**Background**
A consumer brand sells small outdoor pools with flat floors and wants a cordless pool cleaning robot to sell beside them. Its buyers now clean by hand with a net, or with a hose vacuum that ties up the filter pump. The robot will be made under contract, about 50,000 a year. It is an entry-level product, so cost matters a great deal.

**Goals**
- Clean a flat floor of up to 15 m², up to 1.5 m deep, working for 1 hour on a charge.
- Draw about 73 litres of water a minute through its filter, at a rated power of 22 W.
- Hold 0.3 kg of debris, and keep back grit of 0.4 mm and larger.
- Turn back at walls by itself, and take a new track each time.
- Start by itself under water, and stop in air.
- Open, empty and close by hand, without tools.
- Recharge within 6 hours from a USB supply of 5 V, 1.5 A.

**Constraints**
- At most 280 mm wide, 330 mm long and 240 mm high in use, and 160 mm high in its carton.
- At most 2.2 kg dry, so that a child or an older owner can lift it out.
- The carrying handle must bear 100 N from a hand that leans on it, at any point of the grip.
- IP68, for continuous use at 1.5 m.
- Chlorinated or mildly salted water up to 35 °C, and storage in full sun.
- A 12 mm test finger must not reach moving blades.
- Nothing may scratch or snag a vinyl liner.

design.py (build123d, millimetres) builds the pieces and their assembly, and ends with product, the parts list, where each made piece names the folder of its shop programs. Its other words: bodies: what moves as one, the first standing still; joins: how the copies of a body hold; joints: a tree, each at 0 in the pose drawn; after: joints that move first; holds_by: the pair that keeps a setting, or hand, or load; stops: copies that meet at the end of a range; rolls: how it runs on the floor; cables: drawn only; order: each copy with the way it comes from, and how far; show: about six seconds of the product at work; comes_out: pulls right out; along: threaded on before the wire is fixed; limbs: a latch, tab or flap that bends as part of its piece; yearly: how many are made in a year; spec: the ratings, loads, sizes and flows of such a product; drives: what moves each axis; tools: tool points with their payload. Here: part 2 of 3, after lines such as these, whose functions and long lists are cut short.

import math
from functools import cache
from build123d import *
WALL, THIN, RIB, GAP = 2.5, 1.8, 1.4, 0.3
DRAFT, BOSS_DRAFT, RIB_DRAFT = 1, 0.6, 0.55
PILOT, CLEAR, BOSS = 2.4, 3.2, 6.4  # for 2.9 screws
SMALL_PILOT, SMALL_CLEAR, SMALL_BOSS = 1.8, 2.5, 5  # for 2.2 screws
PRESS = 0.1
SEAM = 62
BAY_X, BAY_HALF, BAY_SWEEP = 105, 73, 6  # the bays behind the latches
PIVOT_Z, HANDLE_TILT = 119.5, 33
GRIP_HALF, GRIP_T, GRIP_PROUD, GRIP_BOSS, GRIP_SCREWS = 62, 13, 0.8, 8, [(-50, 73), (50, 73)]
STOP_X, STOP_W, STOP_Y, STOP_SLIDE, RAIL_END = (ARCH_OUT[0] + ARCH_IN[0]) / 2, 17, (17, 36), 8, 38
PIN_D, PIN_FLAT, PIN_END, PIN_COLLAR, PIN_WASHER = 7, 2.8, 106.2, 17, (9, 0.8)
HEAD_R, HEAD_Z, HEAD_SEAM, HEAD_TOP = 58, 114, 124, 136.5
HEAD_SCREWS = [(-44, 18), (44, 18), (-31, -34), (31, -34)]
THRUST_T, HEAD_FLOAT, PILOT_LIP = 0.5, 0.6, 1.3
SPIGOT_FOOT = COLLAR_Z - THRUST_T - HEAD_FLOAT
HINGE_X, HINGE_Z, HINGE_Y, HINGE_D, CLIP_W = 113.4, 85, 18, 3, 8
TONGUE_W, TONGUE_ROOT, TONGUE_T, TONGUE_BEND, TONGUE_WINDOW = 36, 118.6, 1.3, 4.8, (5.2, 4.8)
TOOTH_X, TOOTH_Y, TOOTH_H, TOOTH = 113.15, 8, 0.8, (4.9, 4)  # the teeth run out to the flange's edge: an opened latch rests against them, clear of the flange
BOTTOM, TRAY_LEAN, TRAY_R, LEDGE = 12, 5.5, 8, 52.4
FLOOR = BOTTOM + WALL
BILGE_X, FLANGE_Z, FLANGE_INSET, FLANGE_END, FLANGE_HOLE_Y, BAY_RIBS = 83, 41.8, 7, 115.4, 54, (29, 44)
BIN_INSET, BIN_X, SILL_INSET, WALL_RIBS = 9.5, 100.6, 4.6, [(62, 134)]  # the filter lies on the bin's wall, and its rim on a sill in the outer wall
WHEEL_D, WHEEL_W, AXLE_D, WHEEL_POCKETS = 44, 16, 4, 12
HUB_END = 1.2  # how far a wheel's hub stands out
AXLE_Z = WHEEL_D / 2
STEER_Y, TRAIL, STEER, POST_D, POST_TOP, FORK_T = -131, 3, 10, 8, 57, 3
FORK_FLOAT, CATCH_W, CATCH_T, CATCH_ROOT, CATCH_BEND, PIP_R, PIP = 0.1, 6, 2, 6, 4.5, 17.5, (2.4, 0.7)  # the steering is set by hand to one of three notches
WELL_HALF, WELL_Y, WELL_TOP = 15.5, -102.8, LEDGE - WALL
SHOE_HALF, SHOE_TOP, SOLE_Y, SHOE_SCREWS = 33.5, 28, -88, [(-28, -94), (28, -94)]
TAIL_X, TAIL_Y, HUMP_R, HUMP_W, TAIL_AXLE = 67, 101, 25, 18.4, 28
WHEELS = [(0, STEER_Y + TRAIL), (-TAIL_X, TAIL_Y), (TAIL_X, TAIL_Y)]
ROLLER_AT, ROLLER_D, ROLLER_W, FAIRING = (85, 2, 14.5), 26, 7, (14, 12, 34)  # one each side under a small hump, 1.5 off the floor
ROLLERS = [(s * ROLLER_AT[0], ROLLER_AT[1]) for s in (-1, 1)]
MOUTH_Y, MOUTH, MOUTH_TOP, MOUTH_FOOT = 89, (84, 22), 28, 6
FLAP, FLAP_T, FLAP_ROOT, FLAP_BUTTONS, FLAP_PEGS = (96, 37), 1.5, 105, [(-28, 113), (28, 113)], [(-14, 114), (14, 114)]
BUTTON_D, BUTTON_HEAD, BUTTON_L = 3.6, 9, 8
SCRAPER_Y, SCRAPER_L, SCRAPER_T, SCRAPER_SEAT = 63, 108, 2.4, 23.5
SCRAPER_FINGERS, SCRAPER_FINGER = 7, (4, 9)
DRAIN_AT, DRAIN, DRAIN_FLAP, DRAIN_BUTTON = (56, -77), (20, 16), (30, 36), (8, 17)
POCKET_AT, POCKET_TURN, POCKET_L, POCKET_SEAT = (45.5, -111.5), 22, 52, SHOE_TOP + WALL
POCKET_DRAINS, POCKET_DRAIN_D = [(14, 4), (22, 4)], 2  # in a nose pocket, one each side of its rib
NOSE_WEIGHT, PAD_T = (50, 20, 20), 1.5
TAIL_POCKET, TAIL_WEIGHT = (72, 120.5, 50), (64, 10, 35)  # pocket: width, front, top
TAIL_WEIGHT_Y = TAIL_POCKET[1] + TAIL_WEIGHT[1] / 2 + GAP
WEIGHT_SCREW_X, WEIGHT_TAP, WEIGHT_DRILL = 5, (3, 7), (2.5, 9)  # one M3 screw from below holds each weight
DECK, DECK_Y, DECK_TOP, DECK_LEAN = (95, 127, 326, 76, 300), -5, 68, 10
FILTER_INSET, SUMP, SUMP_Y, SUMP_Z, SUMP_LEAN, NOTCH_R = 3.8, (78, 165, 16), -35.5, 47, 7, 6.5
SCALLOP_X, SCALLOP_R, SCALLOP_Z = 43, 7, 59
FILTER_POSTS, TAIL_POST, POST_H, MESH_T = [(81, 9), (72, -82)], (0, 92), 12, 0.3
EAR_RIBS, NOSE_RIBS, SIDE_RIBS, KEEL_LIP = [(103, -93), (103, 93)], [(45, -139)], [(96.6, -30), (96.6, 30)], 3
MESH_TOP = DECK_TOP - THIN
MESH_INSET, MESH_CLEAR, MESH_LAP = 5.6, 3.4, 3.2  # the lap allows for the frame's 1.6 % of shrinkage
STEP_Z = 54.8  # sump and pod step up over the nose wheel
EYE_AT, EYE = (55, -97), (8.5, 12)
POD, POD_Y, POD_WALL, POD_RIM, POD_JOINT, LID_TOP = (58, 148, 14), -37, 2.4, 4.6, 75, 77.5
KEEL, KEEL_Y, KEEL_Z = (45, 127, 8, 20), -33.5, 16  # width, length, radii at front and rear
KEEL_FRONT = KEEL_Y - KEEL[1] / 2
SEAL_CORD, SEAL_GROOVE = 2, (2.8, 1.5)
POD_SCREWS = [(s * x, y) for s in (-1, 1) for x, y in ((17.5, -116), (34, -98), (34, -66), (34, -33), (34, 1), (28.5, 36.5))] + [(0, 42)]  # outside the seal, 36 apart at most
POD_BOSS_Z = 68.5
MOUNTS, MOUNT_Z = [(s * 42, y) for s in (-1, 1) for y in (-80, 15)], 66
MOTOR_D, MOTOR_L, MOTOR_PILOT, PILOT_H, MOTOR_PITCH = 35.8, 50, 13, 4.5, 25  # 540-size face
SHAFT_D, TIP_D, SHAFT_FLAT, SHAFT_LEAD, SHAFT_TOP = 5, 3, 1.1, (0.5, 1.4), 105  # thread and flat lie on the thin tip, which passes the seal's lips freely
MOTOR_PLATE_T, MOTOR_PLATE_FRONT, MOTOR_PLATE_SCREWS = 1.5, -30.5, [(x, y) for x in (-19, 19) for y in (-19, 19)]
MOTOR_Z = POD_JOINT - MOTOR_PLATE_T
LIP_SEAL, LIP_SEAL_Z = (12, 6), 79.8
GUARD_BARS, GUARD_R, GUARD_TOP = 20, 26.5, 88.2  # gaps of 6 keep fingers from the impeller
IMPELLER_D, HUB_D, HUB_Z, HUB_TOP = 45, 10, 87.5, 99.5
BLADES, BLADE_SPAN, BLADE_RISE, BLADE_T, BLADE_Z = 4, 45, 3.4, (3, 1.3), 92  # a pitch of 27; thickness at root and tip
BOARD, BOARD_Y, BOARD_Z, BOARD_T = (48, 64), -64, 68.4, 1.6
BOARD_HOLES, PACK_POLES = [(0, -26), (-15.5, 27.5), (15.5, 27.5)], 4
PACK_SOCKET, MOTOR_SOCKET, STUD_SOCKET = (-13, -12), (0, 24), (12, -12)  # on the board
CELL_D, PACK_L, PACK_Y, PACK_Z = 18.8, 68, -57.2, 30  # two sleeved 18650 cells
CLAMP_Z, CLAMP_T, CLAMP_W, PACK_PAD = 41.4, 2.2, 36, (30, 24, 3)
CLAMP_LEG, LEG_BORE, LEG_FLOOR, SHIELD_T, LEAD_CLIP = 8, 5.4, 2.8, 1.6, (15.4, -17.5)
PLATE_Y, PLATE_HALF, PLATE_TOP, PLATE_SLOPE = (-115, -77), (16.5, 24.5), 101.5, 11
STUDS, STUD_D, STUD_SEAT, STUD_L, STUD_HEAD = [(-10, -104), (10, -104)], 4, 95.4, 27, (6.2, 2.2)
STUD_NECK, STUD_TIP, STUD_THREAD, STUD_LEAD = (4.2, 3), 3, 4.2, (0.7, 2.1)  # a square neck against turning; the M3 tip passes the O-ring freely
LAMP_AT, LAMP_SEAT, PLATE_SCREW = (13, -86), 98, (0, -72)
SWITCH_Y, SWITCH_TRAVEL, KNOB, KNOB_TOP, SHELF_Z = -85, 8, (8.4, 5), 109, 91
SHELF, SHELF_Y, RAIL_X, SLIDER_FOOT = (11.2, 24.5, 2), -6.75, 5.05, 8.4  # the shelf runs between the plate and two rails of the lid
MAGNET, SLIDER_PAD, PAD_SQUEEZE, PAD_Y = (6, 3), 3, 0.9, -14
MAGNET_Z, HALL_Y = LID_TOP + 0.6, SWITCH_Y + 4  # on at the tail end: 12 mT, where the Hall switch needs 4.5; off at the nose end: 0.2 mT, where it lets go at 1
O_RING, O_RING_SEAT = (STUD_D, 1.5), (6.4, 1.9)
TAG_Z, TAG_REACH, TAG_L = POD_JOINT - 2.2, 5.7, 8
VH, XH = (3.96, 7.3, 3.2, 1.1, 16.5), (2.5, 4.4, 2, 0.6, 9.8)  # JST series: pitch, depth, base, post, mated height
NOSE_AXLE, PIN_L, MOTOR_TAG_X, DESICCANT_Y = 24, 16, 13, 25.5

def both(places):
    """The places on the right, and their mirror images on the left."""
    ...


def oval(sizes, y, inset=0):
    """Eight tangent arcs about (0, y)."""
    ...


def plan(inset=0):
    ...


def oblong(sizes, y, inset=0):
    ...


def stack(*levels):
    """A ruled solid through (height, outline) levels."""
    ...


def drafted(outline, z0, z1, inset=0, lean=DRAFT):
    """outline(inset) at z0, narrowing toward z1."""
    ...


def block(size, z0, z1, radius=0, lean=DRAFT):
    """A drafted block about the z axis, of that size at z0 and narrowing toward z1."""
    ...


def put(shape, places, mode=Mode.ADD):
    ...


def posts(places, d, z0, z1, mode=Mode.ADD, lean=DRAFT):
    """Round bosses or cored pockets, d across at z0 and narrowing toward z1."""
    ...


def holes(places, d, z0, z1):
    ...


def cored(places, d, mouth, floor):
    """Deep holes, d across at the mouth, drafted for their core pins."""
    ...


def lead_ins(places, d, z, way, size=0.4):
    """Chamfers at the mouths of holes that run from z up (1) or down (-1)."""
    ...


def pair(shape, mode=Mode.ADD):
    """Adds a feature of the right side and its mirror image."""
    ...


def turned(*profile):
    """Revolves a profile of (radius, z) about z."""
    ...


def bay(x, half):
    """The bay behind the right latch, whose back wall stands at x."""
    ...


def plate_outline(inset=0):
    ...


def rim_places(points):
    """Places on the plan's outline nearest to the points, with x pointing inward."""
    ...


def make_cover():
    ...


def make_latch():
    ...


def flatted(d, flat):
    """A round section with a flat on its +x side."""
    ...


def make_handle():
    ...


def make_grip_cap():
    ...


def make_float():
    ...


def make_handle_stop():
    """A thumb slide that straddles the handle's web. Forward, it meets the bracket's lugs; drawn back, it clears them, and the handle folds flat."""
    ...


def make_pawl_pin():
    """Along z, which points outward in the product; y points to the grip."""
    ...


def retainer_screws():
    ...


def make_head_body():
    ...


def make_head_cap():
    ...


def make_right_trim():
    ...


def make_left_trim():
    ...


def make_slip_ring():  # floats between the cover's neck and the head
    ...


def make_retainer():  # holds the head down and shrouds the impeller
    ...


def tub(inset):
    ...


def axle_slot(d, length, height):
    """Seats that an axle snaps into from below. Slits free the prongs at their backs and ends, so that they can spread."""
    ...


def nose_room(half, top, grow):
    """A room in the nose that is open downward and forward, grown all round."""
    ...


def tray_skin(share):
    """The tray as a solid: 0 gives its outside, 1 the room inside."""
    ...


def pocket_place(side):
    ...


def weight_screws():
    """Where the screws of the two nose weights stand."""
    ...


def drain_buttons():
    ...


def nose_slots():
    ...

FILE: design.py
def make_tray():
    low, drains = BOTTOM + 1, both([DRAIN_AT])
    notches = [Pos(0, STEER_Y) * place for place in PolarLocations(PIP_R, 3, 90 - STEER, 3 * STEER)]
    with BuildPart() as pockets:  # walls of the pockets that take the weights
        half_l, half_w = POCKET_L / 2, NOSE_WEIGHT[1] / 2 + 0.5
        with BuildPart() as nose:
            put(block((POCKET_L + 6, 2), low, LEDGE - 0.1, lean=RIB_DRAFT), [(-1, half_w + 1)])
            put(block((2, 30), low, LEDGE - 0.1, lean=RIB_DRAFT), [(half_l + 1, half_w - 13)])
            put(block((RIB + 0.3, 30), low, POCKET_SEAT, lean=RIB_DRAFT), [(18, half_w - 14)])
        add(nose.part, mode=Mode.REPLACE)
    pocket = pocket_place(1) * pockets.solid()
    width, front, top = TAIL_POCKET
    with BuildPart() as bay_wall:  # the bin's wall runs on along a bay
        add(stack((low, bay(BIN_X - THIN - 0.4, BAY_HALF + 5.2 + THIN)), (LEDGE, bay(BIN_X - THIN, BAY_HALF + 4.8 + THIN))))
        add(stack((low, bay(BIN_X + 0.4, BAY_HALF + 4.4)), (LEDGE, bay(BIN_X, BAY_HALF + 4.8))), mode=Mode.SUBTRACT)
        add(drafted(plan, low - 1, SEAM, BIN_INSET + 0.6, 0), mode=Mode.INTERSECT)
    with BuildPart() as sill:
        add(drafted(plan, LEDGE, FLANGE_Z - 8, 0, 0))
        add(drafted(plan, LEDGE, FLANGE_Z - 8, SILL_INSET, RIB_DRAFT), mode=Mode.SUBTRACT)
    with BuildPart() as walls:
        add(drafted(plan, low, LEDGE, BIN_INSET - 0.4, RIB_DRAFT))
        add(drafted(plan, low, LEDGE, BIN_INSET + THIN, -RIB_DRAFT), mode=Mode.SUBTRACT)
        with BuildPart():
            pair(pocket)
            put(block((width + 4, 2), low, top, lean=RIB_DRAFT), [(0, front - 1)])
            put(block((2, 14), low, top, lean=RIB_DRAFT), both([(width / 2 + 1, front + 5)]))
            add(drafted(plan, low - 1, SEAM, BIN_INSET + 0.6, 0), mode=Mode.INTERSECT)
        pair(bay_wall.solid())
        put(block((4.4, 1.5), FLANGE_Z - 8, LEDGE, lean=RIB_DRAFT), both([(BAY_X - 3.2, 18 * k) for k in (-1, 0, 1)]))
        # Ribs in the outer wall that centre the filter
        put(Pos(2.5, 0) * block((2.2, RIB), LEDGE - 1, SEAM - 1, lean=RIB_DRAFT), rim_places(WALL_RIBS))
    with BuildPart() as room:
        add(tray_skin(1))
        add(sill.part, mode=Mode.SUBTRACT)
        add(walls.part, mode=Mode.SUBTRACT)
    with BuildPart() as flange:  # the latches hook under it
        add(stack((FLANGE_Z, bay(BAY_X - 1.5, BAY_HALF + 1)), (FLANGE_Z + WALL, bay(BAY_X - 1.5, BAY_HALF + 1))))
        add(stack(*[(FLANGE_Z + z, plan(FLANGE_INSET + inset)) for z, inset in ((0, 0), (1.2, 0), (WALL + 1, 1.8))]), mode=Mode.INTERSECT)
        put(block((4, 9), FLANGE_Z + WALL, FLANGE_Z, 1.9), [(BAY_X + (5 if k == 0 else 0.5), k * FLANGE_HOLE_Y) for k in (-1, 0, 1)], Mode.SUBTRACT)
        for y in BAY_RIBS:
            x = BAY_X - BAY_SWEEP * (y / BAY_HALF) ** 2 + 2
            put(block((6, 1.6), FLANGE_Z + WALL, SEAM - 1, lean=0.7), [(x, s * y) for s in (-1, 1)])
        put(block(TOOTH, FLANGE_Z, FLANGE_Z - TOOTH_H, lean=45), [(TOOTH_X, s * TOOTH_Y) for s in (-1, 1)])
        put(block((4, 2 * TONGUE_W), FLANGE_Z - TOOTH_H, FLANGE_Z + WALL, lean=0), [(FLANGE_END + 2, 0)], Mode.SUBTRACT)
    with BuildPart() as tray:
        add(tray_skin(0))
        add(room.part, mode=Mode.SUBTRACT)
        pair(flange.solid())
        # Inlet mouth, with rests and posts for its flap
        mouth = lambda inset: oblong((*MOUTH, 5), MOUTH_Y, inset)
        add([drafted(mouth, low, z, -2.1) for z in (MOUTH_TOP, MOUTH_FOOT)])
        add(stack((MOUTH_FOOT, mouth(-0.3)), (low, mouth(0)), (MOUTH_TOP, mouth(-0.3))), mode=Mode.SUBTRACT)
        put(block((RIB + 0.2, 5), low, MOUTH_TOP), [(x, MOUTH_Y - MOUTH[1] / 2 - 3.5) for x in (-34, 0, 34)])
        put(block((RIB + 0.2, 10), low, MOUTH_TOP), [(x, y - 7) for x, y in FLAP_BUTTONS])
        posts(FLAP_BUTTONS, 8, low, MOUTH_TOP)
        posts(FLAP_PEGS, 4, low, MOUTH_TOP + 8)
        holes(FLAP_BUTTONS, BUTTON_D - PRESS, FLOOR, MOUTH_TOP)
        # Collar of the scraper
        put(block((SCRAPER_L + 4.6, SCRAPER_T + 4.6), low, SCRAPER_SEAT), [(0, SCRAPER_Y)])
        put(block((SCRAPER_L + 0.4, SCRAPER_T + 0.1), BOTTOM, SCRAPER_SEAT, lean=-DRAFT), [(0, SCRAPER_Y)], Mode.SUBTRACT)
        # Drain grilles and the sockets of their flaps
        put(block((DRAIN[0] / 3 - 2, DRAIN[1]), BOTTOM, FLOOR + 0.1, 1), [(x + k * DRAIN[0] / 3, y) for x, y in drains for k in (-1, 0, 1)], Mode.SUBTRACT)
        posts(drain_buttons(), 7.4, low, BOTTOM + BUTTON_L + 1)
        holes(drain_buttons(), BUTTON_D - PRESS, BOTTOM, BOTTOM + BUTTON_L - 1)
        # Nose: steering bearing, bosses for the shoe, slots that drain the double wall
        posts([(0, STEER_Y)], POST_D + 3.6, LEDGE, POST_TOP)
        holes([(0, STEER_Y)], POST_D + 0.4, WELL_TOP, POST_TOP)
        lead_ins([(0, STEER_Y)], POST_D + 0.4, WELL_TOP, 1)
        posts(notches, PIP[0] + 0.1, WELL_TOP, WELL_TOP + PIP[1] + 0.05, Mode.SUBTRACT, 45)
        posts(SHOE_SCREWS, BOSS, low, BOTTOM + 10)
        cored(SHOE_SCREWS, PILOT, BOTTOM, BOTTOM + 8.4)
        # Seats of the weights' screws, and the drains of their pockets
        posts(weight_screws(), 10.6, low, POCKET_SEAT)
        posts(weight_screws(), 7, BOTTOM, POCKET_SEAT - WALL, Mode.SUBTRACT)
        holes(weight_screws(), CLEAR + 0.2, BOTTOM, POCKET_SEAT)
        holes([(0, TAIL_WEIGHT_Y)], CLEAR + 0.2, BOTTOM, FLOOR)
        holes([(12, TAIL_WEIGHT_Y + TAIL_WEIGHT[1] / 2 - 0.4)], POCKET_DRAIN_D, BOTTOM, FLOOR)
        holes([pocket_place(s) * Pos(s * x, y) for s in (-1, 1) for x, y in POCKET_DRAINS], POCKET_DRAIN_D, BOTTOM, FLOOR)
        add(nose_slots(), mode=Mode.SUBTRACT)
        put(axle_slot(AXLE_D, TAIL_AXLE, AXLE_Z), both([(TAIL_X, TAIL_Y)]), Mode.SUBTRACT)
        put(axle_slot(HINGE_D, PIN_L, ROLLER_AT[2]), ROLLERS, Mode.SUBTRACT)
    return tray.part


def make_nose_shoe():
    sole = BOTTOM - THIN
    with BuildPart() as hollow:
        put(block((SHOE_HALF - WELL_HALF - 2 * THIN, 60), SHOE_TOP, BOTTOM - 1, 2), both([((SHOE_HALF + WELL_HALF) / 2, WELL_Y - THIN - 30)]))
        add(Pos(0, 0, -THIN) * tub(THIN), mode=Mode.INTERSECT)
    with BuildPart() as shoe:
        add(nose_room(SHOE_HALF, SHOE_TOP, -GAP))
        put(block((2 * SHOE_HALF, 40), BOTTOM, sole - 1, 5), [(0, SOLE_Y - 20)])
        add(Pos(0, 0, -THIN) * tub(0), mode=Mode.INTERSECT)
        add(nose_room(WELL_HALF, WELL_TOP, 0.1), mode=Mode.SUBTRACT)
        add(hollow.part, mode=Mode.SUBTRACT)
        holes(SHOE_SCREWS, CLEAR, sole, BOTTOM)
    return shoe.part


def make_fork():
    inner, outer, under = WHEEL_W / 2 + HUB_END + 0.2, NOSE_AXLE / 2 + 0.2, WELL_TOP - FORK_T
    tail = (WELL_HALF - outer * math.cos(math.radians(STEER))) / math.sin(math.radians(STEER))
    with BuildPart() as cheek:
        with BuildSketch(Plane.YZ):
            with BuildLine():
                end = CenterArc((TRAIL, AXLE_Z), 5.5, 190, 160)
                Polyline(end @ 1, (13, under), (-7, under), end @ 0)
            make_face()
        extrude(amount=outer)
        add(Pos((inner + outer) / 2, 0) * block((outer - inner, 60), under, AXLE_Z - 6, lean=RIB_DRAFT), mode=Mode.INTERSECT)
    with BuildPart() as fork:
        put(block((2 * outer, tail + 7), under, WELL_TOP), [(0, (tail - 7) / 2)])
        pair(cheek.solid())
        # A springy catch between two slits, whose pip clicks into the tray's notches
        put(block((1.2, tail), WELL_TOP, under), both([(CATCH_W / 2 + 0.6, CATCH_ROOT + tail / 2)]), Mode.SUBTRACT)
        put(block((CATCH_W + 1, tail), WELL_TOP, under + CATCH_T), [(0, CATCH_ROOT + tail / 2)], Mode.SUBTRACT)
        posts([(0, PIP_R)], PIP[0], under + CATCH_T, WELL_TOP, lean=0)
        posts([(0, PIP_R)], PIP[0], WELL_TOP, WELL_TOP + PIP[1], lean=45)
        posts([(0, 0)], POST_D, WELL_TOP, POST_TOP + FORK_FLOAT, lean=RIB_DRAFT)
        chamfer(fork.edges().group_by(Axis.Z)[-1], 0.5)
        cored([(0, 0)], PILOT, POST_TOP + FORK_FLOAT, under)
        with Locations((0, TRAIL, AXLE_Z)):
            Cylinder(AXLE_D / 2, 3 * outer, rotation=(0, 90, 0), mode=Mode.SUBTRACT)
    return fork.part


def wheel_blank(d, width, bore, rim, proud):
    """A crowned rim, a web and a hub about z."""
    r, half, hub = d / 2, width / 2, bore / 2 + THIN
    with BuildPart() as blank:
        with BuildSketch(Plane.XZ):
            with BuildLine():
                crown = ThreePointArc((r - width / 9, -half), (r, 0), (r - width / 9, half))
                side = [(r - rim + 0.15, half), (r - rim, 1), (hub + 0.15, 1), (hub, half + proud), (bore / 2 + 0.4, half + proud), (bore / 2 + 0.1, half + proud - 0.3)]
                Polyline(crown @ 1, *side, (bore / 2, 0), *[(x, -z) for x, z in side[::-1]], crown @ 0)
            make_face()
        revolve(axis=Axis.Z)
    return blank.part


def make_wheel():
    r = WHEEL_D / 2
    with BuildPart() as wheel:
        add(wheel_blank(WHEEL_D, WHEEL_W, AXLE_D + 0.2, 4, HUB_END))
        for way in (1, -1):
            put(block((6, 8), way * WHEEL_W / 2, way * 4.6), list(PolarLocations(r + 0.7, WHEEL_POCKETS)), Mode.SUBTRACT)
            put(block((r - 6.5, RIB), 0, way * (WHEEL_W / 2 - 1)), list(PolarLocations(r / 2, WHEEL_POCKETS // 2, 180 / WHEEL_POCKETS)))
    return wheel.part


def make_roller():  # touches the floor only when the cleaner leans to its side
    with BuildPart() as roller:
        add(wheel_blank(ROLLER_D, ROLLER_W, HINGE_D + 0.25, 2.6, GAP))
    return roller.part


def make_inlet_flap():
    with BuildPart() as flap:
        with BuildSketch() as outline:
            with Locations((0, MOUTH_Y)):
                RectangleRounded(*FLAP, 6)
            with Locations(*[(x, y - 5.5) for x, y in FLAP_BUTTONS]):
                RectangleRounded(14, 21, 6)
            with Locations(*FLAP_BUTTONS):
                Circle(BUTTON_D / 2 + 0.1, mode=Mode.SUBTRACT)
        extrude(amount=FLAP_T)
    return flap.part


def make_drain_flap():
    with BuildPart() as flap:
        with BuildSketch():
            with Locations((0, DRAIN_BUTTON[1] + 6 - DRAIN_FLAP[1] / 2)):
                RectangleRounded(*DRAIN_FLAP, 5)
            with Locations(*both([DRAIN_BUTTON])):
                Circle(BUTTON_D / 2 + 0.1, mode=Mode.SUBTRACT)
        extrude(amount=FLAP_T)
    return flap.part


def make_drain_screen():
    with BuildPart() as screen:
        with BuildSketch():
            RectangleRounded(DRAIN[0] + 6, DRAIN[1] + 7, 2)
        extrude(amount=MESH_T)
    return screen.part


def scraper_section():
    """The section, as (y, z): finger, barb, stem and head."""
    stem = SCRAPER_T / 2
    half = [(0.6, 0), (0.9, SCRAPER_FINGER[1]), (stem + 0.7, BOTTOM - 0.4), (stem + 0.7, BOTTOM), (stem, BOTTOM), (stem, SCRAPER_SEAT), (4.5, SCRAPER_SEAT + 0.05), (4.5, SCRAPER_SEAT + 2), (3.5, SCRAPER_SEAT + 2.9), (0, SCRAPER_SEAT + 3)]
    return half + [(-y, z) for y, z in half[-2::-1]]


def make_scraper():
    """Soft fingers stir the floor; dirt passes between them to the mouth, whichever way the cleaner runs."""
    width, high = SCRAPER_FINGER
    pitch = (SCRAPER_L - width) / (SCRAPER_FINGERS - 1)
    with BuildPart() as scraper:
        with BuildSketch(Plane.YZ):
            Polygon(*scraper_section(), align=None)
        extrude(amount=SCRAPER_L / 2, both=True)
        with BuildSketch(Plane.XZ), GridLocations(pitch, 0, SCRAPER_FINGERS - 1, 1):
            RectangleRounded(pitch - width, 2 * high, 3)
        extrude(amount=SCRAPER_T, both=True, mode=Mode.SUBTRACT)
    return scraper.part


def bar(sizes, screw_x):
    with BuildPart() as piece:
        Box(*sizes, align=(Align.CENTER, Align.CENTER, Align.MIN))
        for d, depth in (WEIGHT_TAP, WEIGHT_DRILL):
            holes([(screw_x, 0)], d, 0, depth)
    return piece.part


def make_nose_weight():  # under the pads
    return bar(NOSE_WEIGHT, WEIGHT_SCREW_X)


def make_tail_weight():
    return bar(TAIL_WEIGHT, 0)


def make_nose_pad():
    with BuildPart() as pad:
        with BuildSketch():
            RectangleRounded(*NOSE_WEIGHT[:2], 1)
        extrude(amount=PAD_T)
    return pad.part


# ---------------------------------------------------------------- filter

def deck(inset=0):
    return oval(DECK, DECK_Y, inset)


def keel(inset=0):
    """The lower part of the pod in plan, which passes through the filter."""
    width, length, front, rear = KEEL
    with BuildSketch() as outline, Locations((0, KEEL_Y)):
        Rectangle(width - 2 * inset, length - 2 * inset)
        fillet(outline.vertices().group_by(Axis.Y)[-1], rear - inset)
        fillet(outline.vertices().group_by(Axis.Y)[0], front - inset)
    return outline.face()


def scallops():
    return [(math.copysign(SCALLOP_X, x), y) for x, y in MOUNTS]


def nose_step(grow):
    """What sump and pod leave free over the nose wheel's well, grown by grow."""
    return Pos(0, KEEL_FRONT - 20) * block((120, 40 + 2 * grow), STEP_Z + grow, KEEL_Z, lean=-DRAFT)


def sump(wall):
    with BuildPart() as well:
        add(drafted(lambda inset: oblong(SUMP, SUMP_Y, inset), DECK_TOP, SUMP_Z - wall, -wall, SUMP_LEAN))
        add(nose_step(-0.7 - wall).moved(Pos(0, 0, 0.5)), mode=Mode.SUBTRACT)
    return well.solid()


def filter_edge(inset):
    with BuildSketch() as outline:
        add(plan(FILTER_INSET + inset))
        pair(bay(BAY_X - 3.2 - inset, BAY_HALF + 3.2 + inset), Mode.SUBTRACT)
    return outline.face()


@cache
def filter_skin(share):
    """The raised deck as a solid: 0 gives its top, 1 the room underneath."""
    t = THIN * share
    with BuildPart() as skin:
        add(drafted(deck, LEDGE - share, DECK_TOP - t, t - 0.18 * share, DECK_LEAN))
        fillet(skin.faces().sort_by(Axis.Z)[-1].edges(), 3 - t)
        add(sump(t), mode=Mode.SUBTRACT)
        posts(scallops(), 2 * (SCALLOP_R + t), DECK_TOP, SCALLOP_Z - t, Mode.SUBTRACT, 3)
        put(block((2 * (NOTCH_R + t), 40 + 2 * t), LEDGE - 2, DECK_TOP + 1, NOTCH_R - 0.1 + t, -1.5), [(0, STEER_Y + NOTCH_R - 20)], Mode.SUBTRACT)
        put(block((20 + 2 * t, 20 + 2 * t), DECK_TOP, DECK_TOP - 6 - t, 3 + t, 3), [(0, DECK_Y + DECK[1] + 3)], Mode.SUBTRACT)
    return skin.solid()


def filter_windows():
    (_, near), (_, far) = FILTER_POSTS
    with BuildSketch() as windows:
        add(deck(MESH_INSET + MESH_LAP))
        add(oblong(SUMP, SUMP_Y, -5.5), mode=Mode.SUBTRACT)
        with Locations(*scallops()):
            Circle(SCALLOP_R + MESH_CLEAR + MESH_LAP, mode=Mode.SUBTRACT)
        Rectangle(10, 4 * DECK[1], mode=Mode.SUBTRACT)
        with Locations((0, near)):
            Rectangle(4 * DECK[0], 8, mode=Mode.SUBTRACT)
        with Locations((0, far + 5)):
            Rectangle(4 * DECK[0], DECK[1], align=(Align.CENTER, Align.MAX), mode=Mode.SUBTRACT)
        with Locations((0, DECK_Y + DECK[1])):
            RectangleRounded(30, 26, 6, mode=Mode.SUBTRACT)
    with BuildSketch() as rounded:
        for face in windows.faces():
            add(Face(face.outer_wire().offset_2d(-4).offset_2d(4)))
        with Locations(*[Pos(s * EYE_AT[0], EYE_AT[1]) * Rot(0, 0, -s * 35) for s in (-1, 1)]):
            SlotOverall(2 * EYE[1], 2 * EYE[0] - 2, rotation=90)
    return rounded.sketch


def make_filter_frame():
    """Its origin lies on the mesh."""
    top = LEDGE + THIN
    with BuildPart() as frame:
        extrude(Pos(0, 0, LEDGE) * filter_edge(0), amount=THIN + 2, dir=(0, 0, 1))
        extrude(Pos(0, 0, top) * filter_edge(1.3), amount=3, dir=(0, 0, 1), mode=Mode.SUBTRACT)
        put(Pos(FILTER_INSET + 7, 0) * block((13, 1.2), top, top + 1.6), rim_places(EAR_RIBS))
        put(Pos(FILTER_INSET + 2.5, 0) * block((4, 1.2), top, top + 1.6), rim_places(NOSE_RIBS))
        put(block((7, 1.2), top, top + 1.6), both(SIDE_RIBS))
        add(sump(THIN))
        add(sump(0), mode=Mode.SUBTRACT)
        posts(scallops(), 2 * SCALLOP_R, DECK_TOP, SCALLOP_Z, Mode.SUBTRACT, 3)
        add(filter_skin(0))
        add(filter_skin(1), mode=Mode.SUBTRACT)
        put(block((2 * NOTCH_R, 40), LEDGE - 2, DECK_TOP + 1, NOTCH_R - 0.1, -1.5), [(0, STEER_Y + NOTCH_R - 20)], Mode.SUBTRACT)
        # The pod's shoulder lies on the sump's floor and shuts the opening
        add(drafted(keel, SUMP_Z - THIN, SUMP_Z - THIN - KEEL_LIP, -1.9))
        add(drafted(keel, SUMP_Z - THIN - KEEL_LIP, SUMP_Z, -0.5), mode=Mode.SUBTRACT)
        extrude(Pos(0, 0, DECK_TOP) * filter_windows(), amount=THIN, dir=(0, 0, -1), mode=Mode.SUBTRACT)
        # Posts to lift it by
        posts([*both(FILTER_POSTS), TAIL_POST], 4.2, DECK_TOP, DECK_TOP + POST_H, lean=2)
        put(block((9, 1.3), DECK_TOP, DECK_TOP + POST_H - 4), [*both(FILTER_POSTS), Pos(*TAIL_POST) * Rot(0, 0, 90)])
        put(frame.part, [(0, 0, -MESH_TOP)], Mode.REPLACE)
    return frame.part


def make_filter_mesh():  # 300 micron polyester, woven
    with BuildPart() as mesh:
        with BuildSketch():
            add(deck(MESH_INSET))
            add(oblong(SUMP, SUMP_Y, -MESH_CLEAR), mode=Mode.SUBTRACT)
            with Locations(*scallops()):
                Circle(SCALLOP_R + MESH_CLEAR, mode=Mode.SUBTRACT)
            with Locations((0, DECK_Y - DECK[1])):
                Rectangle(SUMP[0] + 2 * MESH_CLEAR, 80, mode=Mode.SUBTRACT)
            with Locations((0, DECK_Y + DECK[1])):
                RectangleRounded(25, 19, 5, mode=Mode.SUBTRACT)
        extrude(amount=MESH_T)
    return mesh.part


# ---------------------------------------------------------------- sealed pod

def pod(inset=0):
    return oblong(POD, POD_Y, inset)


def pod_flange():
    with BuildSketch() as outline:
        add(pod(-POD_RIM))
        with Locations(*POD_SCREWS):
            Circle(3.6)
        with Locations(*[(x - math.copysign(5, x), y) for x, y in MOUNTS]):
            SlotCenterToCenter(10, 9)
    return outline.sketch


def pod_body(inset):
    with BuildPart() as body:
        add(drafted(keel, SUMP_Z + inset, KEEL_Z + inset, inset))
        fillet(body.faces().sort_by(Axis.Z)[0].edges(), 3.5 - inset)
        add(drafted(pod, POD_JOINT, SUMP_Z + inset, inset).cut(nose_step(inset - 0.14)))
    return body.solid()


def make_pod_tub():
    floor, (width, depth) = KEEL_Z + POD_WALL, SEAL_GROOVE
    with BuildPart() as cradle:
        put(block((KEEL[0] - 3, RIB + 0.2), floor - 0.5, PACK_Z - 4), [(0, PACK_Y + s * 22) for s in (-1, 1)])
        with Locations(*[(s * CELL_D / 2, PACK_Y, PACK_Z) for s in (-1, 1)]):
            Cylinder(CELL_D / 2, PACK_L, rotation=(90, 0, 0), mode=Mode.SUBTRACT)
        with Locations((0, PACK_Y, PACK_Z)):
            Box(CELL_D, PACK_L, CELL_D * 0.7, mode=Mode.SUBTRACT)
    with BuildPart() as body:
        add(pod_body(0))
        extrude(Pos(0, 0, POD_JOINT) * pod_flange(), amount=3, dir=(0, 0, -1))
        posts(POD_SCREWS, BOSS, POD_JOINT - 3, POD_BOSS_Z)
        posts(MOUNTS, 7.6, POD_JOINT - 3, MOUNT_Z)
        add(pod_body(POD_WALL), mode=Mode.SUBTRACT)
        extrude(Pos(0, 0, POD_JOINT) * (pod(-GAP - width / 2) - pod(width / 2 - GAP)), amount=depth, dir=(0, 0, -1), mode=Mode.SUBTRACT)
        cored(POD_SCREWS, PILOT, POD_JOINT, POD_BOSS_Z)
        lead_ins(POD_SCREWS, PILOT, POD_JOINT, -1)
        cored(MOUNTS, CLEAR + 0.2, MOUNT_Z, POD_JOINT)
        add(cradle.part)
        put(block((RIB + 0.2, 4), floor - 0.5, PACK_Z, lean=RIB_DRAFT), both([(CELL_D / 2, PACK_Y - PACK_L / 2 - GAP - 2)]))  # stops for the pack's front end
    return body.part


def make_pod_seal():
    with BuildPart() as seal:
        path = pod(-GAP).outer_wire()
        with BuildSketch(Plane(path @ 0, z_dir=path % 0)):
            Circle(SEAL_CORD / 2)
        sweep(path=path)
    return seal.part


def board_screws():
    return [(x, BOARD_Y + y) for x, y in BOARD_HOLES]


def make_pod_lid():
    axis, sealed, (seat_d, seat_depth) = [(0, 0)], [*STUDS, LAMP_AT], O_RING_SEAT
    tower_top, motor_screws = LIP_SEAL_Z + LIP_SEAL[1] + 0.4, both([(MOTOR_PITCH / 2, 0)])
    with BuildPart() as lid:
        extrude(Pos(0, 0, POD_JOINT) * pod_flange(), amount=LID_TOP - POD_JOINT, dir=(0, 0, 1))
        add(drafted(pod, POD_JOINT, POD_JOINT - 2, POD_WALL + 0.25, 6))
        add(drafted(pod, POD_JOINT - 2, POD_JOINT, POD_WALL + 1.7), mode=Mode.SUBTRACT)
        # Tower: pilot of the 540-size motor below, seat of the shaft seal above; blind caps over the motor's screws
        posts(axis, MOTOR_PILOT + 4.4, LID_TOP, tower_top)
        posts(motor_screws, 9.8, LID_TOP, LID_TOP + 2)
        cored(axis, MOTOR_PILOT + 0.25, POD_JOINT, MOTOR_Z + PILOT_H + 0.2)
        cored(motor_screws, 6.4, POD_JOINT, POD_JOINT + 2.7)
        holes(axis, SHAFT_D + 1.5, POD_JOINT, tower_top)
        holes(axis, LIP_SEAL[0] - PRESS, LIP_SEAL_Z, tower_top)
        lead_ins(axis, LIP_SEAL[0] - PRESS, tower_top, -1)
        lead_ins(axis, MOTOR_PILOT + 0.25, POD_JOINT, 1)
        holes([*POD_SCREWS, *MOUNTS], CLEAR, POD_JOINT, LID_TOP)
        # Guard round the pump's intake; four of its bars are the blind bosses of the motor plate
        bars = PolarLocations(GUARD_R, GUARD_BARS, 180 / GUARD_BARS)
        put(block((4, 1.6), LID_TOP, GUARD_TOP, lean=RIB_DRAFT), list(bars))
        posts(MOTOR_PLATE_SCREWS, BOSS, LID_TOP, POD_JOINT + 10.4)
        cored(MOTOR_PLATE_SCREWS, PILOT, POD_JOINT, POD_JOINT + 8.7)
        lead_ins(MOTOR_PLATE_SCREWS, PILOT, POD_JOINT, 1)
        # O-ring seats of the studs and the light pipe
        posts(sealed, 8.2, POD_JOINT, TAG_Z)
        holes(sealed, STUD_D + 0.15, TAG_Z, LID_TOP)
        holes(sealed, seat_d, LID_TOP - seat_depth, LID_TOP)
        lead_ins(sealed, seat_d, LID_TOP, -1, 0.3)
        # Blind bosses for the board and the control plate; rails for the slider
        posts(board_screws(), SMALL_BOSS, POD_JOINT, BOARD_Z + BOARD_T)
        cored(board_screws(), SMALL_PILOT, BOARD_Z + BOARD_T, POD_JOINT + 0.7)
        posts([PLATE_SCREW], SMALL_BOSS, POD_JOINT, POD_JOINT - 4.2)
        cored([PLATE_SCREW], SMALL_PILOT, LID_TOP, POD_JOINT - 2.7)
        put(block((RIB, SHELF[1] + SWITCH_TRAVEL), LID_TOP, SHELF_Z - SHELF[2] - 0.2, lean=RIB_DRAFT), both([(RAIL_X, SWITCH_Y + SHELF_Y - SWITCH_TRAVEL / 2)]))
    return lid.part


def make_motor_plate():
    """Carries the motor and spreads its 8 W over the lid, which the pump's water cools; both faces lie on heat paste. The can stays about 30 K over the water."""
    with BuildPart() as plate:
        with BuildSketch():
            add(pod(POD_WALL + 2.1))
            with Locations((0, MOTOR_PLATE_FRONT)):
                Rectangle(POD[0], POD[1], align=(Align.CENTER, Align.MIN), mode=Mode.INTERSECT)
            fillet(vertices().group_by(Axis.Y)[0], 3)
            Circle(MOTOR_PILOT / 2 + 0.1, mode=Mode.SUBTRACT)
            with Locations(*both([(MOTOR_PITCH / 2, 0)]), *MOTOR_PLATE_SCREWS):
                Circle(CLEAR / 2 + 0.1, mode=Mode.SUBTRACT)
        extrude(amount=MOTOR_PLATE_T)
    return plate.part


def blade_section(share, inner, outer, below, above):
    """An upright section of a blade, that share of the way from its leading to its trailing edge; below and above hold for root and tip."""
    z = BLADE_Z + BLADE_RISE * share
    corners = [(inner, 0, z - below[0]), (outer, 0, z - below[1]), (outer, 0, z + above[1]), (inner, 0, z + above[0])]
    return Rot(0, 0, BLADE_SPAN * share) * Wire.make_polygon(corners)


def make_impeller():
    halves = [[t / 2 * (0.65 + 0.35 * math.sin(math.pi * k / 6)) for t in BLADE_T] for k in range(7)]  # thinned toward both edges
    blade = Solid.make_loft([blade_section(k / 6, HUB_D / 2 - 1, IMPELLER_D / 2, half, half) for k, half in enumerate(halves)])
    with BuildPart() as impeller:
        for end in (HUB_Z, HUB_TOP):
            posts([(0, 0)], HUB_D, BLADE_Z, end, lean=BOSS_DRAFT)
        put(blade, list(PolarLocations(0, BLADES)))
        extrude(Pos(0, 0, HUB_Z) * flatted(TIP_D + 0.06, SHAFT_FLAT + 0.03), amount=HUB_TOP - HUB_Z, mode=Mode.SUBTRACT)
    return impeller.part


def make_battery_clamp():
    """Stands on the board's screws and carries the pack, so that all wiring stays with the lid; its end wall shields the cells from the motor."""
    legs, high, front = board_screws(), BOARD_Z - CLAMP_Z, PACK_Y - PACK_PAD[1] / 2 - 1
    rear, clips = PACK_Y + PACK_L / 2 + GAP + SHIELD_T, both([LEAD_CLIP])
    with BuildPart() as clamp:
        with BuildSketch():
            with Locations((0, front)):
                Rectangle(CLAMP_W, rear - front, align=(Align.CENTER, Align.MIN))
            SlotCenterPoint((0, front), legs[0], CLAMP_LEG + 0.6)
            with Locations(*legs[1:]):
                Circle(CLAMP_LEG / 2 + 0.1)
            with Locations(*[(x, y - 2) for x, y in clips]):
                SlotOverall(9, 5, rotation=90)
            with Locations(*clips):  # clips for the motor's leads
                Circle(0.9, mode=Mode.SUBTRACT)
                Rectangle(1.3, 4, align=(Align.CENTER, Align.MIN), mode=Mode.SUBTRACT)
        extrude(amount=CLAMP_T)
        put(block((CLAMP_W - 1, SHIELD_T), 0, PACK_Z - CELL_D / 2 - CLAMP_Z, lean=RIB_DRAFT), [(0, rear - SHIELD_T / 2)])
        posts(legs, CLAMP_LEG, CLAMP_T, high, lean=BOSS_DRAFT)
        cored(legs, LEG_BORE, 0, high - LEG_FLOOR)
        holes(legs, SMALL_CLEAR, 0, high)
    return clamp.part


def make_battery_pad():
    with BuildPart() as pad:
        with BuildSketch():
            RectangleRounded(*PACK_PAD[:2], 2)
        extrude(amount=PACK_PAD[2])
    return pad.part


def make_board():
    with BuildPart() as board:
        with BuildSketch():
            RectangleRounded(*BOARD, 2)
            with Locations(*BOARD_HOLES):
                Circle(SMALL_CLEAR / 2, mode=Mode.SUBTRACT)
            for place, series, count, drill in ((PACK_SOCKET, VH, PACK_POLES, 1.7), (MOTOR_SOCKET, VH, 2, 1.7), (STUD_SOCKET, XH, 2, 1)):
                with Locations(place), Locations(*poles(series, count)):
                    Circle(drill / 2, mode=Mode.SUBTRACT)
        extrude(amount=BOARD_T)
    return board.part


# ---------------------------------------------------------------- control plate

def under_plate(sink):
    """All that lies under the control plate's sloping top, lowered by sink."""
    return Pos(0, PLATE_Y[1], PLATE_TOP - sink) * Rot(PLATE_SLOPE, 0, 0) * Solid.make_box(100, 120, 60, Plane((-50, -80, -60)))


def make_control_plate():
    window, window_at = (KNOB[0] + 0.6, KNOB[1] + SWITCH_TRAVEL), (0, SWITCH_Y - SWITCH_TRAVEL / 2)
    key_at, high = (0, PLATE_Y[0] + 3), PLATE_TOP + 1
    with BuildPart() as room:
        add(drafted(plate_outline, LID_TOP, high, THIN))
        add(under_plate(THIN), mode=Mode.INTERSECT)
        put(block((window[0] + 3.4, window[1] + 3.4), high, SHELF_Z), [window_at], Mode.SUBTRACT)
        put(block((8.4, 36), high, SHELF_Z), [key_at], Mode.SUBTRACT)
        posts(STUDS, 8.2, high, LID_TOP, Mode.SUBTRACT, BOSS_DRAFT)
        posts([LAMP_AT], 7.6, high, LID_TOP + 1.5, Mode.SUBTRACT, BOSS_DRAFT)
    with BuildPart() as plate:
        add(drafted(plate_outline, LID_TOP, high))
        add(under_plate(0), mode=Mode.INTERSECT)
        fillet(plate.faces().sort_by(Axis.Z)[-1].edges(), 1)
        put(block((8, 16), LID_TOP, LID_TOP + 2, 3.9), [(0, PLATE_SCREW[1] - 4)])
        add(room.part, mode=Mode.SUBTRACT)
        put(block(window, SHELF_Z, high, lean=-DRAFT), [window_at], Mode.SUBTRACT)
        put(block((5, 27), high, SHELF_Z + 1.5), [key_at], Mode.SUBTRACT)  # keys the charging clip
        posts(STUDS, STUD_HEAD[0] + 0.8, high, STUD_SEAT, Mode.SUBTRACT)
        put(block([STUD_NECK[0] + 0.25] * 2, STUD_SEAT, STUD_SEAT - STUD_NECK[1] - 0.2, lean=RIB_DRAFT), STUDS, Mode.SUBTRACT)
        posts(STUDS, STUD_D + 0.15, STUD_SEAT - STUD_NECK[1] - 0.2, LID_TOP, Mode.SUBTRACT, -RIB_DRAFT)
        posts([LAMP_AT], 6.4, high, LAMP_SEAT, Mode.SUBTRACT)
        posts([LAMP_AT], 4.1, LAMP_SEAT, LID_TOP, Mode.SUBTRACT, -RIB_DRAFT)
        holes([PLATE_SCREW], SMALL_CLEAR, LID_TOP, LID_TOP + 2)
    return plate.part


def make_slider():
    axis, under, foot, pad_seat = [(0, 0)], SHELF_Z - SHELF[2], LID_TOP + 0.4, LID_TOP + SLIDER_PAD - PAD_SQUEEZE
    with BuildPart() as slider:
        put(block(SHELF[:2], under, SHELF_Z), [(0, SHELF_Y)])
        add(block(KNOB, SHELF_Z, KNOB_TOP, 1.2, BOSS_DRAFT))
        fillet(slider.faces().sort_by(Axis.Z)[-1].edges(), 0.8)
        posts(axis, SLIDER_FOOT, under, foot, lean=BOSS_DRAFT)
        holes(axis, MAGNET[0] + 0.15, foot, MAGNET_Z + MAGNET[1])  # the magnet is potted in it
        add(block((5, 2.5), MAGNET_Z + MAGNET[1], KNOB_TOP - 3, lean=BOSS_DRAFT), mode=Mode.SUBTRACT)
        posts([(0, PAD_Y)], SLIDER_FOOT, under, pad_seat, lean=BOSS_DRAFT)
        cored([(0, PAD_Y)], SLIDER_FOOT - 3.2, SHELF_Z, pad_seat + 1.6)
    return slider.part


def make_slider_pad():  # closed-cell sponge: presses on the pod's lid with about 2 N, so that the switch stays set
    with BuildPart() as pad:
        Cylinder(MAGNET[0] / 2, SLIDER_PAD, align=(Align.CENTER, Align.CENTER, Align.MIN))
    return pad.part

def make_light_pipe():
    tip, top, r = BOARD_Z + BOARD_T + 1.8, LAMP_SEAT + 1, STUD_D / 2
    with BuildPart() as pipe:
        add(turned((0, tip), (r - 0.4, tip), (r, tip + 2.5), (r, LID_TOP), (3.9, LID_TOP), (3.9, LID_TOP + 1.5), (2.1, LID_TOP + 1.5), (1.85, top - 0.6), (1.2, top), (0, top)))
    return pipe.part


def make_contact_stud():
    r, tip, thread_end = STUD_D / 2, STUD_TIP / 2, STUD_THREAD - STUD_L
    with BuildPart() as stud:
        with BuildSketch(Plane.XZ):
            with BuildLine():
                rim = Polyline((0, STUD_HEAD[1]), (0, -STUD_L), (tip - 0.3, -STUD_L), (tip, 0.3 - STUD_L), (tip, thread_end + STUD_LEAD[0]), (r, thread_end + STUD_LEAD[1]), (r, 0),
                               (STUD_HEAD[0] / 2, 0), (STUD_HEAD[0] / 2, 0.8))
                RadiusArc(rim @ 1, rim @ 0, -4.2)
            make_face()
        revolve(axis=Axis.Z)
        add(block([STUD_NECK[0]] * 2, 0, -STUD_NECK[1], lean=0))
    return stud.part


# ---------------------------------------------------------------- bought parts

def pan_screw(d, length, head, high, point):
    with BuildPart() as screw:
        add(turned((0, -length), (d / 2 - point * 0.49, -length), (d / 2, point - length), (d / 2, 0), (head / 2, 0), (head / 2, high * 0.55), (head * 0.32, high), (0, high)))
        with BuildSketch(Plane.XY.offset(high)):
            Rectangle(head * 0.5, head * 0.12)
            Rectangle(head * 0.12, head * 0.5)
        extrude(amount=-high / 2, mode=Mode.SUBTRACT)
    return screw.part


def make_screw():
    return pan_screw(2.9, 9.5, 5.5, 2.4, 2.3)


def make_long_screw():
    return pan_screw(2.9, 19, 5.5, 2.4, 2.3)


def make_small_screw():
    return pan_screw(2.2, 6.5, 4.2, 1.8, 1.8)


def make_board_screw():
    return pan_screw(2.2, 9.5, 4.2, 1.8, 1.8)


def make_motor_screw():  # with a thread-locking patch
    return pan_screw(3, 6, 5.6, 2.4, 0.4)


def make_weight_screw():  # with a locking and sealing patch
    return pan_screw(3, 8, 5.6, 2.4, 0.4)


def ring(bore, d, high):
    with BuildPart() as piece:
        add(turned((bore / 2, 0), (d / 2, 0), (d / 2, high), (bore / 2, high)))
    return piece.part


def make_washer():
    return ring(3.2, *PIN_WASHER)


def make_wave_washer():  # keeps a stud tight as the plastic under it creeps
    return ring(3.2, 7, 0.5)


def make_thrust_washer():  # the pump lifts the head's retainer against it with about 5 N
    return ring(70, 80, THRUST_T)


def make_fork_washer():
    return ring(3.2, 12, 0.8)


def make_shaft_seal():
    """A sprung lip toward the water, a second lip behind it, and grease between them."""
    r, (d, high) = SHAFT_D / 2, LIP_SEAL
    with BuildPart() as seal:
        add(turned((r + 0.6, 0), (d / 2, 0), (d / 2, high), (d / 2 - 1, high), (d / 2 - 1, 2), (r + 1.4, 2), (r + 1.4, high - 0.4), (r + 0.4, high - 0.4),
                   (r, high - 1.2), (r, high - 1.6), (r + 0.6, high - 3), (r + 0.6, 1.6), (r, 1.2), (r, 0.9)))
    return seal.part


def make_o_ring():
    with BuildPart() as seal:
        Torus(sum(O_RING) / 2, O_RING[1] / 2)
    return seal.part


def hex_nut(high, collar):
    with BuildPart() as nut:
        with BuildSketch():
            RegularPolygon(5.5 / 2, 6, major_radius=False)
        extrude(amount=high - collar)
        if collar:
            posts([(0, 0)], 5.3, high - collar, high, lean=0)
        holes([(0, 0)], 3, 0, high)
    return nut.part


def make_nut():
    return hex_nut(2.4, 0)


def make_lock_nut():
    return hex_nut(4, 1.2)


def dowel(d, length):
    with BuildPart() as pin:
        Cylinder(d / 2, length, align=(Align.CENTER, Align.CENTER, Align.MIN))
        chamfer(pin.edges().filter_by(GeomType.CIRCLE), d / 10)
    return pin.part


def knurled_pin(d, length, knurl):
    with BuildPart() as pin:
        add(dowel(d, length))
        posts([(0, 0)], d + PRESS, d / 10, knurl, lean=0)
    return pin.part


def make_latch_pin():
    return knurled_pin(HINGE_D, PIN_L, 4)


def make_tail_axle():
    return dowel(AXLE_D, TAIL_AXLE)


def make_nose_axle():
    return knurled_pin(AXLE_D, NOSE_AXLE, 2.5)


def make_roller_pin():
    return dowel(HINGE_D, PIN_L)


def make_flap_button():
    r, head = BUTTON_D / 2, BUTTON_HEAD / 2
    barbs = [(x, 1.8 * k + z - BUTTON_L) for k in range(3) for x, z in ((r - 0.5, 0), (r, 1), (r, 1.5), (r - 0.5, 1.5))]
    with BuildPart() as button:
        add(turned((0, -BUTTON_L), *barbs, (r - 0.5, -2.4), (r, -2), (r, 0), (head, 0), (head - 0.1, 1.2), (head - 1, 1.9), (0, 1.9)))
    return button.part


def make_magnet():
    return dowel(*MAGNET)


def make_motor():
    """The can, with its face on z = 0."""
    axis = [(0, 0)]
    with BuildPart() as motor:
        posts(axis, MOTOR_D, 0, -MOTOR_L, lean=0)
        fillet(motor.edges().filter_by(GeomType.CIRCLE), 1)
        posts(axis, MOTOR_PILOT, 0, PILOT_H, lean=0)
        posts(axis, 10, -MOTOR_L, -MOTOR_L - 3.5, lean=0)
        put(block((0.6, 4), -MOTOR_L, -MOTOR_L - 4.2, lean=0), both([(MOTOR_TAG_X, 0)]))
        holes(axis, SHAFT_D + 0.05, -MOTOR_L - 2.5, PILOT_H)
        holes(both([(MOTOR_PITCH / 2, 0)]), 3, -6, 0)
    return motor.part


def make_motor_shaft():
    """A polished cone leads the seal's lips onto the journal; the shoulder above it carries the impeller's washer."""
    r, tip, seat, top = SHAFT_D / 2, TIP_D / 2, HUB_Z - PIN_WASHER[1] - MOTOR_Z, SHAFT_TOP - MOTOR_Z
    with BuildPart() as shaft:
        add(turned((0, -MOTOR_L - 2.4), (r, -MOTOR_L - 2.4), (r, seat - SHAFT_LEAD[1]), (r - SHAFT_LEAD[0], seat), (tip, seat), (tip, top - 0.4), (tip - 0.4, top), (0, top)))
        with Locations((SHAFT_FLAT, 0, seat)):
            Box(TIP_D, TIP_D, top, align=(Align.MIN, Align.CENTER, Align.MIN), mode=Mode.SUBTRACT)
    return shaft.part


def make_battery():
    """Two cells and their protection board in one sleeve."""
    with BuildPart() as pack:
        with BuildSketch(Plane.XZ):
            with Locations(*both([(CELL_D / 2, 0)])):
                Circle(CELL_D / 2)
            Rectangle(CELL_D, CELL_D * 0.7)
        extrude(amount=PACK_L / 2, both=True)
    return pack.part


def make_desiccant():
    with BuildPart() as bag:
        Box(30, 12, 9, align=(Align.CENTER, Align.CENTER, Align.MAX))
        fillet(bag.edges(), 2.5)
    return bag.part


def make_ring_tag():
    with BuildPart() as tag:
        with BuildSketch():
            Circle(3.2)
            Rectangle(2.4, TAG_REACH, align=(Align.CENTER, Align.MIN))
            Circle(1.6, mode=Mode.SUBTRACT)
        extrude(amount=-0.5)
        posts([(0, TAG_REACH)], 2.6, 0, -TAG_L, lean=0)
    return tag.part


def poles(series, count):
    return [((k - (count - 1) / 2) * series[0], 0) for k in range(count)]


def socket(series, count):
    """A JST header on z = 0: base, posts, and the wall that keys and locks its plug."""
    pitch, depth, base, post, high = series
    with BuildPart() as header:
        put(block((count * pitch + 1, depth + 1.2), 0, base, lean=0), [(0, 0.6)])
        put(block((count * pitch - 2, 1.1), base, high * 0.6, lean=0), [(0, depth / 2 + 0.65)])
        posts(poles(series, count), post, -3.4, high * 0.65, lean=0)
    return header.part


def plug(series, count):
    pitch, depth, base, post, high = series
    with BuildPart() as housing:
        add(block((count * pitch + 0.6, depth), base, high, lean=0))
        put(block((count * pitch + 0.6, 1), high * 0.6 + 0.2, high, lean=0), [(0, depth / 2 + 0.5)])
        holes(poles(series, count), post, base, high * 0.7)
    return housing.part


def make_pack_socket():
    return socket(VH, PACK_POLES)


def make_pack_plug():
    return plug(VH, PACK_POLES)


def make_motor_socket():
    return socket(VH, 2)


def make_motor_plug():
    return plug(VH, 2)


def make_stud_socket():
    return socket(XH, 2)


def make_stud_plug():
    return plug(XH, 2)


# ---------------------------------------------------------------- assembly

def down(x, y, z):
    """A place whose own z points down."""
    return Location((x, y, z), (0, 180, 0))


def across(x, y, z):
    """A place whose own z points along +x."""
    return Location((x, y, z), (0, 90, 0))


def on_board(place):
    return place[0], BOARD_Y + place[1], BOARD_Z


if __name__ == "__main__":
    screw, long_screw, small_screw, motor_screw = make_screw(), make_long_screw(), make_small_screw(), make_motor_screw()
    latch, pin, pawl_pin, stop, washer = make_latch(), make_latch_pin(), make_pawl_pin(), make_handle_stop(), make_washer()
    wheel, tail_axle, button, drain_flap, screen = make_wheel(), make_tail_axle(), make_flap_button(), make_drain_flap(), make_drain_screen()
    weight, pad, stud, o_ring, tag, nut = make_nose_weight(), make_nose_pad(), make_contact_stud(), make_o_ring(), make_ring_tag(), make_nut()
    roller, roller_pin, weight_screw, board_screw = make_roller(), make_roller_pin(), make_weight_screw(), make_board_screw()
    origin, tilt = Location(), Location((0, 0, PIVOT_Z), (HANDLE_TILT, 0, 0))
    sides, pawl_sides = [Rot(0, 0, 180), origin], [Rot(0, 180, 0), origin]  # left, right
    assembly = Compound(children=[
        origin * make_tray(),  # Tray-1
        origin * make_nose_shoe(),  # Nose shoe-1
        *[down(x, y, BOTTOM - THIN) * screw for x, y in SHOE_SCREWS],  # Shoe screw
        Location((0, STEER_Y, 0)) * make_fork(),  # Fork-1
        Location((0, STEER_Y, POST_TOP + FORK_FLOAT)) * make_fork_washer(),  # Fork washer-1
        Location((0, STEER_Y, POST_TOP + FORK_FLOAT + 0.8)) * screw,  # Fork screw-1
        Location((NOSE_AXLE / 2, STEER_Y + TRAIL, AXLE_Z), (0, -90, 0)) * make_nose_axle(),  # Nose axle-1
        *[across(x, y, AXLE_Z) * wheel for x, y in WHEELS],  # Wheel
        *[across(x - TAIL_AXLE / 2, y, AXLE_Z) * tail_axle for x, y in WHEELS[1:]],  # Tail axle
        *[across(x, y, ROLLER_AT[2]) * roller for x, y in ROLLERS],  # Roller
        *[across(x - PIN_L / 2, y, ROLLER_AT[2]) * roller_pin for x, y in ROLLERS],  # Roller pin
        Location((0, 0, MOUTH_TOP)) * make_inlet_flap(),  # Inlet flap-1
        *[Location((x, y, MOUTH_TOP + FLAP_T)) * button for x, y in FLAP_BUTTONS],  # Flap button
        *[Location((x, y, BOTTOM - FLAP_T)) * drain_flap for x, y in both([DRAIN_AT])],  # Drain flap
        *[down(x, y, BOTTOM - FLAP_T) * button for x, y in drain_buttons()],  # Flap button
        *[Location((x, y, FLOOR)) * screen for x, y in both([DRAIN_AT])],  # Drain screen
        Location((0, SCRAPER_Y, 0)) * make_scraper(),  # Scraper-1
        *[pocket_place(s) * side * Pos(0, 0, POCKET_SEAT) * weight for s, side in zip((-1, 1), sides)],  # Nose weight
        *[pocket_place(s) * Pos(0, 0, POCKET_SEAT + NOSE_WEIGHT[2]) * pad for s in (-1, 1)],  # Nose pad
        Location((0, TAIL_WEIGHT_Y, FLOOR)) * make_tail_weight(),  # Tail weight-1
        *[down(x, y, POCKET_SEAT - WALL) * weight_screw for x, y in weight_screws()],  # Weight screw
        down(0, TAIL_WEIGHT_Y, BOTTOM) * weight_screw,  # Weight screw-3
        Location((0, 0, MESH_TOP)) * make_filter_frame(),  # Filter frame-1
        Location((0, 0, MESH_TOP - MESH_T)) * make_filter_mesh(),  # Filter mesh-1
        origin * make_cover(),  # Cover-1
        *[side * latch for side in sides],  # Latch
        *[Location((x, s * (HINGE_Y + PIN_L / 2), HINGE_Z), (s * 90, 0, 0)) * pin for s in (-1, 1) for x in (-HINGE_X, HINGE_X)],  # Latch pin
        tilt * make_handle(),  # Handle-1
        tilt * make_float(),  # Float-1
        tilt * make_grip_cap(),  # Grip cap-1
        *[tilt * down(x, y, -3.7) * small_screw for x, y in GRIP_SCREWS],  # Grip screw
        *[tilt * Pos(s * STOP_X, 0) * stop for s in (-1, 1)],  # Handle stop
        *[tilt * side * across(0, 0, 0) * pawl_pin for side in pawl_sides],  # Pawl pin
        *[tilt * side * across(PIN_END, 0, 0) * washer for side in sides],  # Pawl washer
        *[tilt * side * across(PIN_END + PIN_WASHER[1], 0, 0) * screw for side in sides],  # Pawl screw
        origin * make_slip_ring(),  # Slip ring-1
        origin * make_head_body(),  # Head body-1
        origin * make_head_cap(),  # Head cap-1
        origin * make_left_trim(),  # Left trim-1
        origin * make_right_trim(),  # Right trim-1
        *[down(x, y, HEAD_SEAM - 2) * screw for x, y in HEAD_SCREWS],  # Head screw
        Location((0, 0, SPIGOT_FOOT)) * make_thrust_washer(),  # Thrust washer-1
        origin * make_retainer(),  # Retainer-1
        *[down(x, y, SPIGOT_FOOT - WALL) * screw for x, y in retainer_screws()],  # Retainer screw
        origin * make_pod_tub(),  # Pod tub-1
        Location((0, 0, POD_JOINT - SEAL_GROOVE[1] / 2)) * make_pod_seal(),  # Pod seal-1
        origin * make_pod_lid(),  # Pod lid-1
        *[Location((x, y, LID_TOP)) * screw for x, y in POD_SCREWS],  # Pod screw
        *[down(x, y, MOUNT_Z) * long_screw for x, y in MOUNTS],  # Mount screw
        Location((0, 0, MOTOR_Z)) * make_motor(),  # Motor-1
        Location((0, 0, MOTOR_Z)) * make_motor_shaft(),  # Motor shaft-1
        Location((0, 0, MOTOR_Z)) * make_motor_plate(),  # Motor plate-1
        *[Location((s * MOTOR_PITCH / 2, 0, POD_JOINT)) * motor_screw for s in (-1, 1)],  # Motor screw
        *[down(x, y, MOTOR_Z) * screw for x, y in MOTOR_PLATE_SCREWS],  # Motor plate screw
        Location((0, 0, LIP_SEAL_Z)) * make_shaft_seal(),  # Shaft seal-1
        Location((0, 0, HUB_Z - PIN_WASHER[1])) * washer,  # Impeller washer-1
        origin * make_impeller(),  # Impeller-1
        Location((0, 0, HUB_TOP)) * make_lock_nut(),  # Impeller nut-1
        Location((0, PACK_Y, PACK_Z)) * make_battery(),  # Battery-1
        Location((0, PACK_Y, CLAMP_Z - PACK_PAD[2])) * make_battery_pad(),  # Battery pad-1
        Location((0, 0, CLAMP_Z)) * make_battery_clamp(),  # Battery clamp-1
        Location((0, DESICCANT_Y, MOTOR_Z)) * make_desiccant(),  # Desiccant-1
        Location((0, BOARD_Y, BOARD_Z)) * make_board(),  # Board-1
        *[down(x, y, BOARD_Z - LEG_FLOOR) * board_screw for x, y in board_screws()],  # Board screw
        down(*on_board(PACK_SOCKET)) * make_pack_socket(),  # Pack socket-1
        down(*on_board(PACK_SOCKET)) * make_pack_plug(),  # Pack plug-1
        down(*on_board(MOTOR_SOCKET)) * make_motor_socket(),  # Motor socket-1
        down(*on_board(MOTOR_SOCKET)) * make_motor_plug(),  # Motor plug-1
        down(*on_board(STUD_SOCKET)) * make_stud_socket(),  # Stud socket-1
        down(*on_board(STUD_SOCKET)) * make_stud_plug(),  # Stud plug-1
        origin * make_control_plate(),  # Control plate-1
        Location((*PLATE_SCREW, LID_TOP + 2)) * small_screw,  # Plate screw-1
        Location((0, SWITCH_Y, 0)) * make_slider(),  # Slider-1
        Location((0, SWITCH_Y, MAGNET_Z)) * make_magnet(),  # Magnet-1
        Location((0, SWITCH_Y + PAD_Y, LID_TOP - PAD_SQUEEZE)) * make_slider_pad(),  # Slider pad-1
        Location((*LAMP_AT, 0)) * make_light_pipe(),  # Light pipe-1
        *[Location((x, y, LID_TOP - O_RING_SEAT[1] / 2)) * o_ring for x, y in (*STUDS, LAMP_AT)],  # O-ring
        *[Location((x, y, STUD_SEAT)) * stud for x, y in STUDS],  # Contact stud
        *[Location((x, y, TAG_Z)) * tag for x, y in STUDS],  # Ring tag
        *[down(x, y, TAG_Z - 0.5) * make_wave_washer() for x, y in STUDS],  # Stud washer
        *[down(x, y, TAG_Z - 1) * nut for x, y in STUDS],  # Stud nut
    ])


def made(name, material, finish, **more):
    return {name: {"folder": name.lower().replace(" ", "_"), "material": material, "finish": finish, **more}}


def tapped(x, z0, z1):
    return {"male": False, "d": 3, "pitch": 0.5, "from": [x, 0, z0], "to": [x, 0, z1]}


def bought(what, *names, **more):
    return {name: {"bought": what, **more} for name in names}


def copies(name, last, first=1):
    return [f"{name}-{k}" for k in range(first, last + 1)]


def step(names, way, travel):
    return {"put": [names] if isinstance(names, str) else names, "from": way, "travel": travel}


def hinge(name, on, moves, at, axis, **more):
    return {"name": name, "type": "hinge", "on": on, "moves": moves, "at": at, "axis": axis, **more}


def wire(d, colour, *way):
    return {"d": d, "finish": f"{colour} plastic", "through": [["cover", at, heading] for at, heading in way]}


def on_handle(x, y, z):
    return tuple((Location((0, 0, PIVOT_Z), (HANDLE_TILT, 0, 0)) * Pos(x, y, z)).position)


def plug_end(place, series, count, pole):
    x, y, z = on_board(place)
    return x + poles(series, count)[pole][0], y, z - series[4]
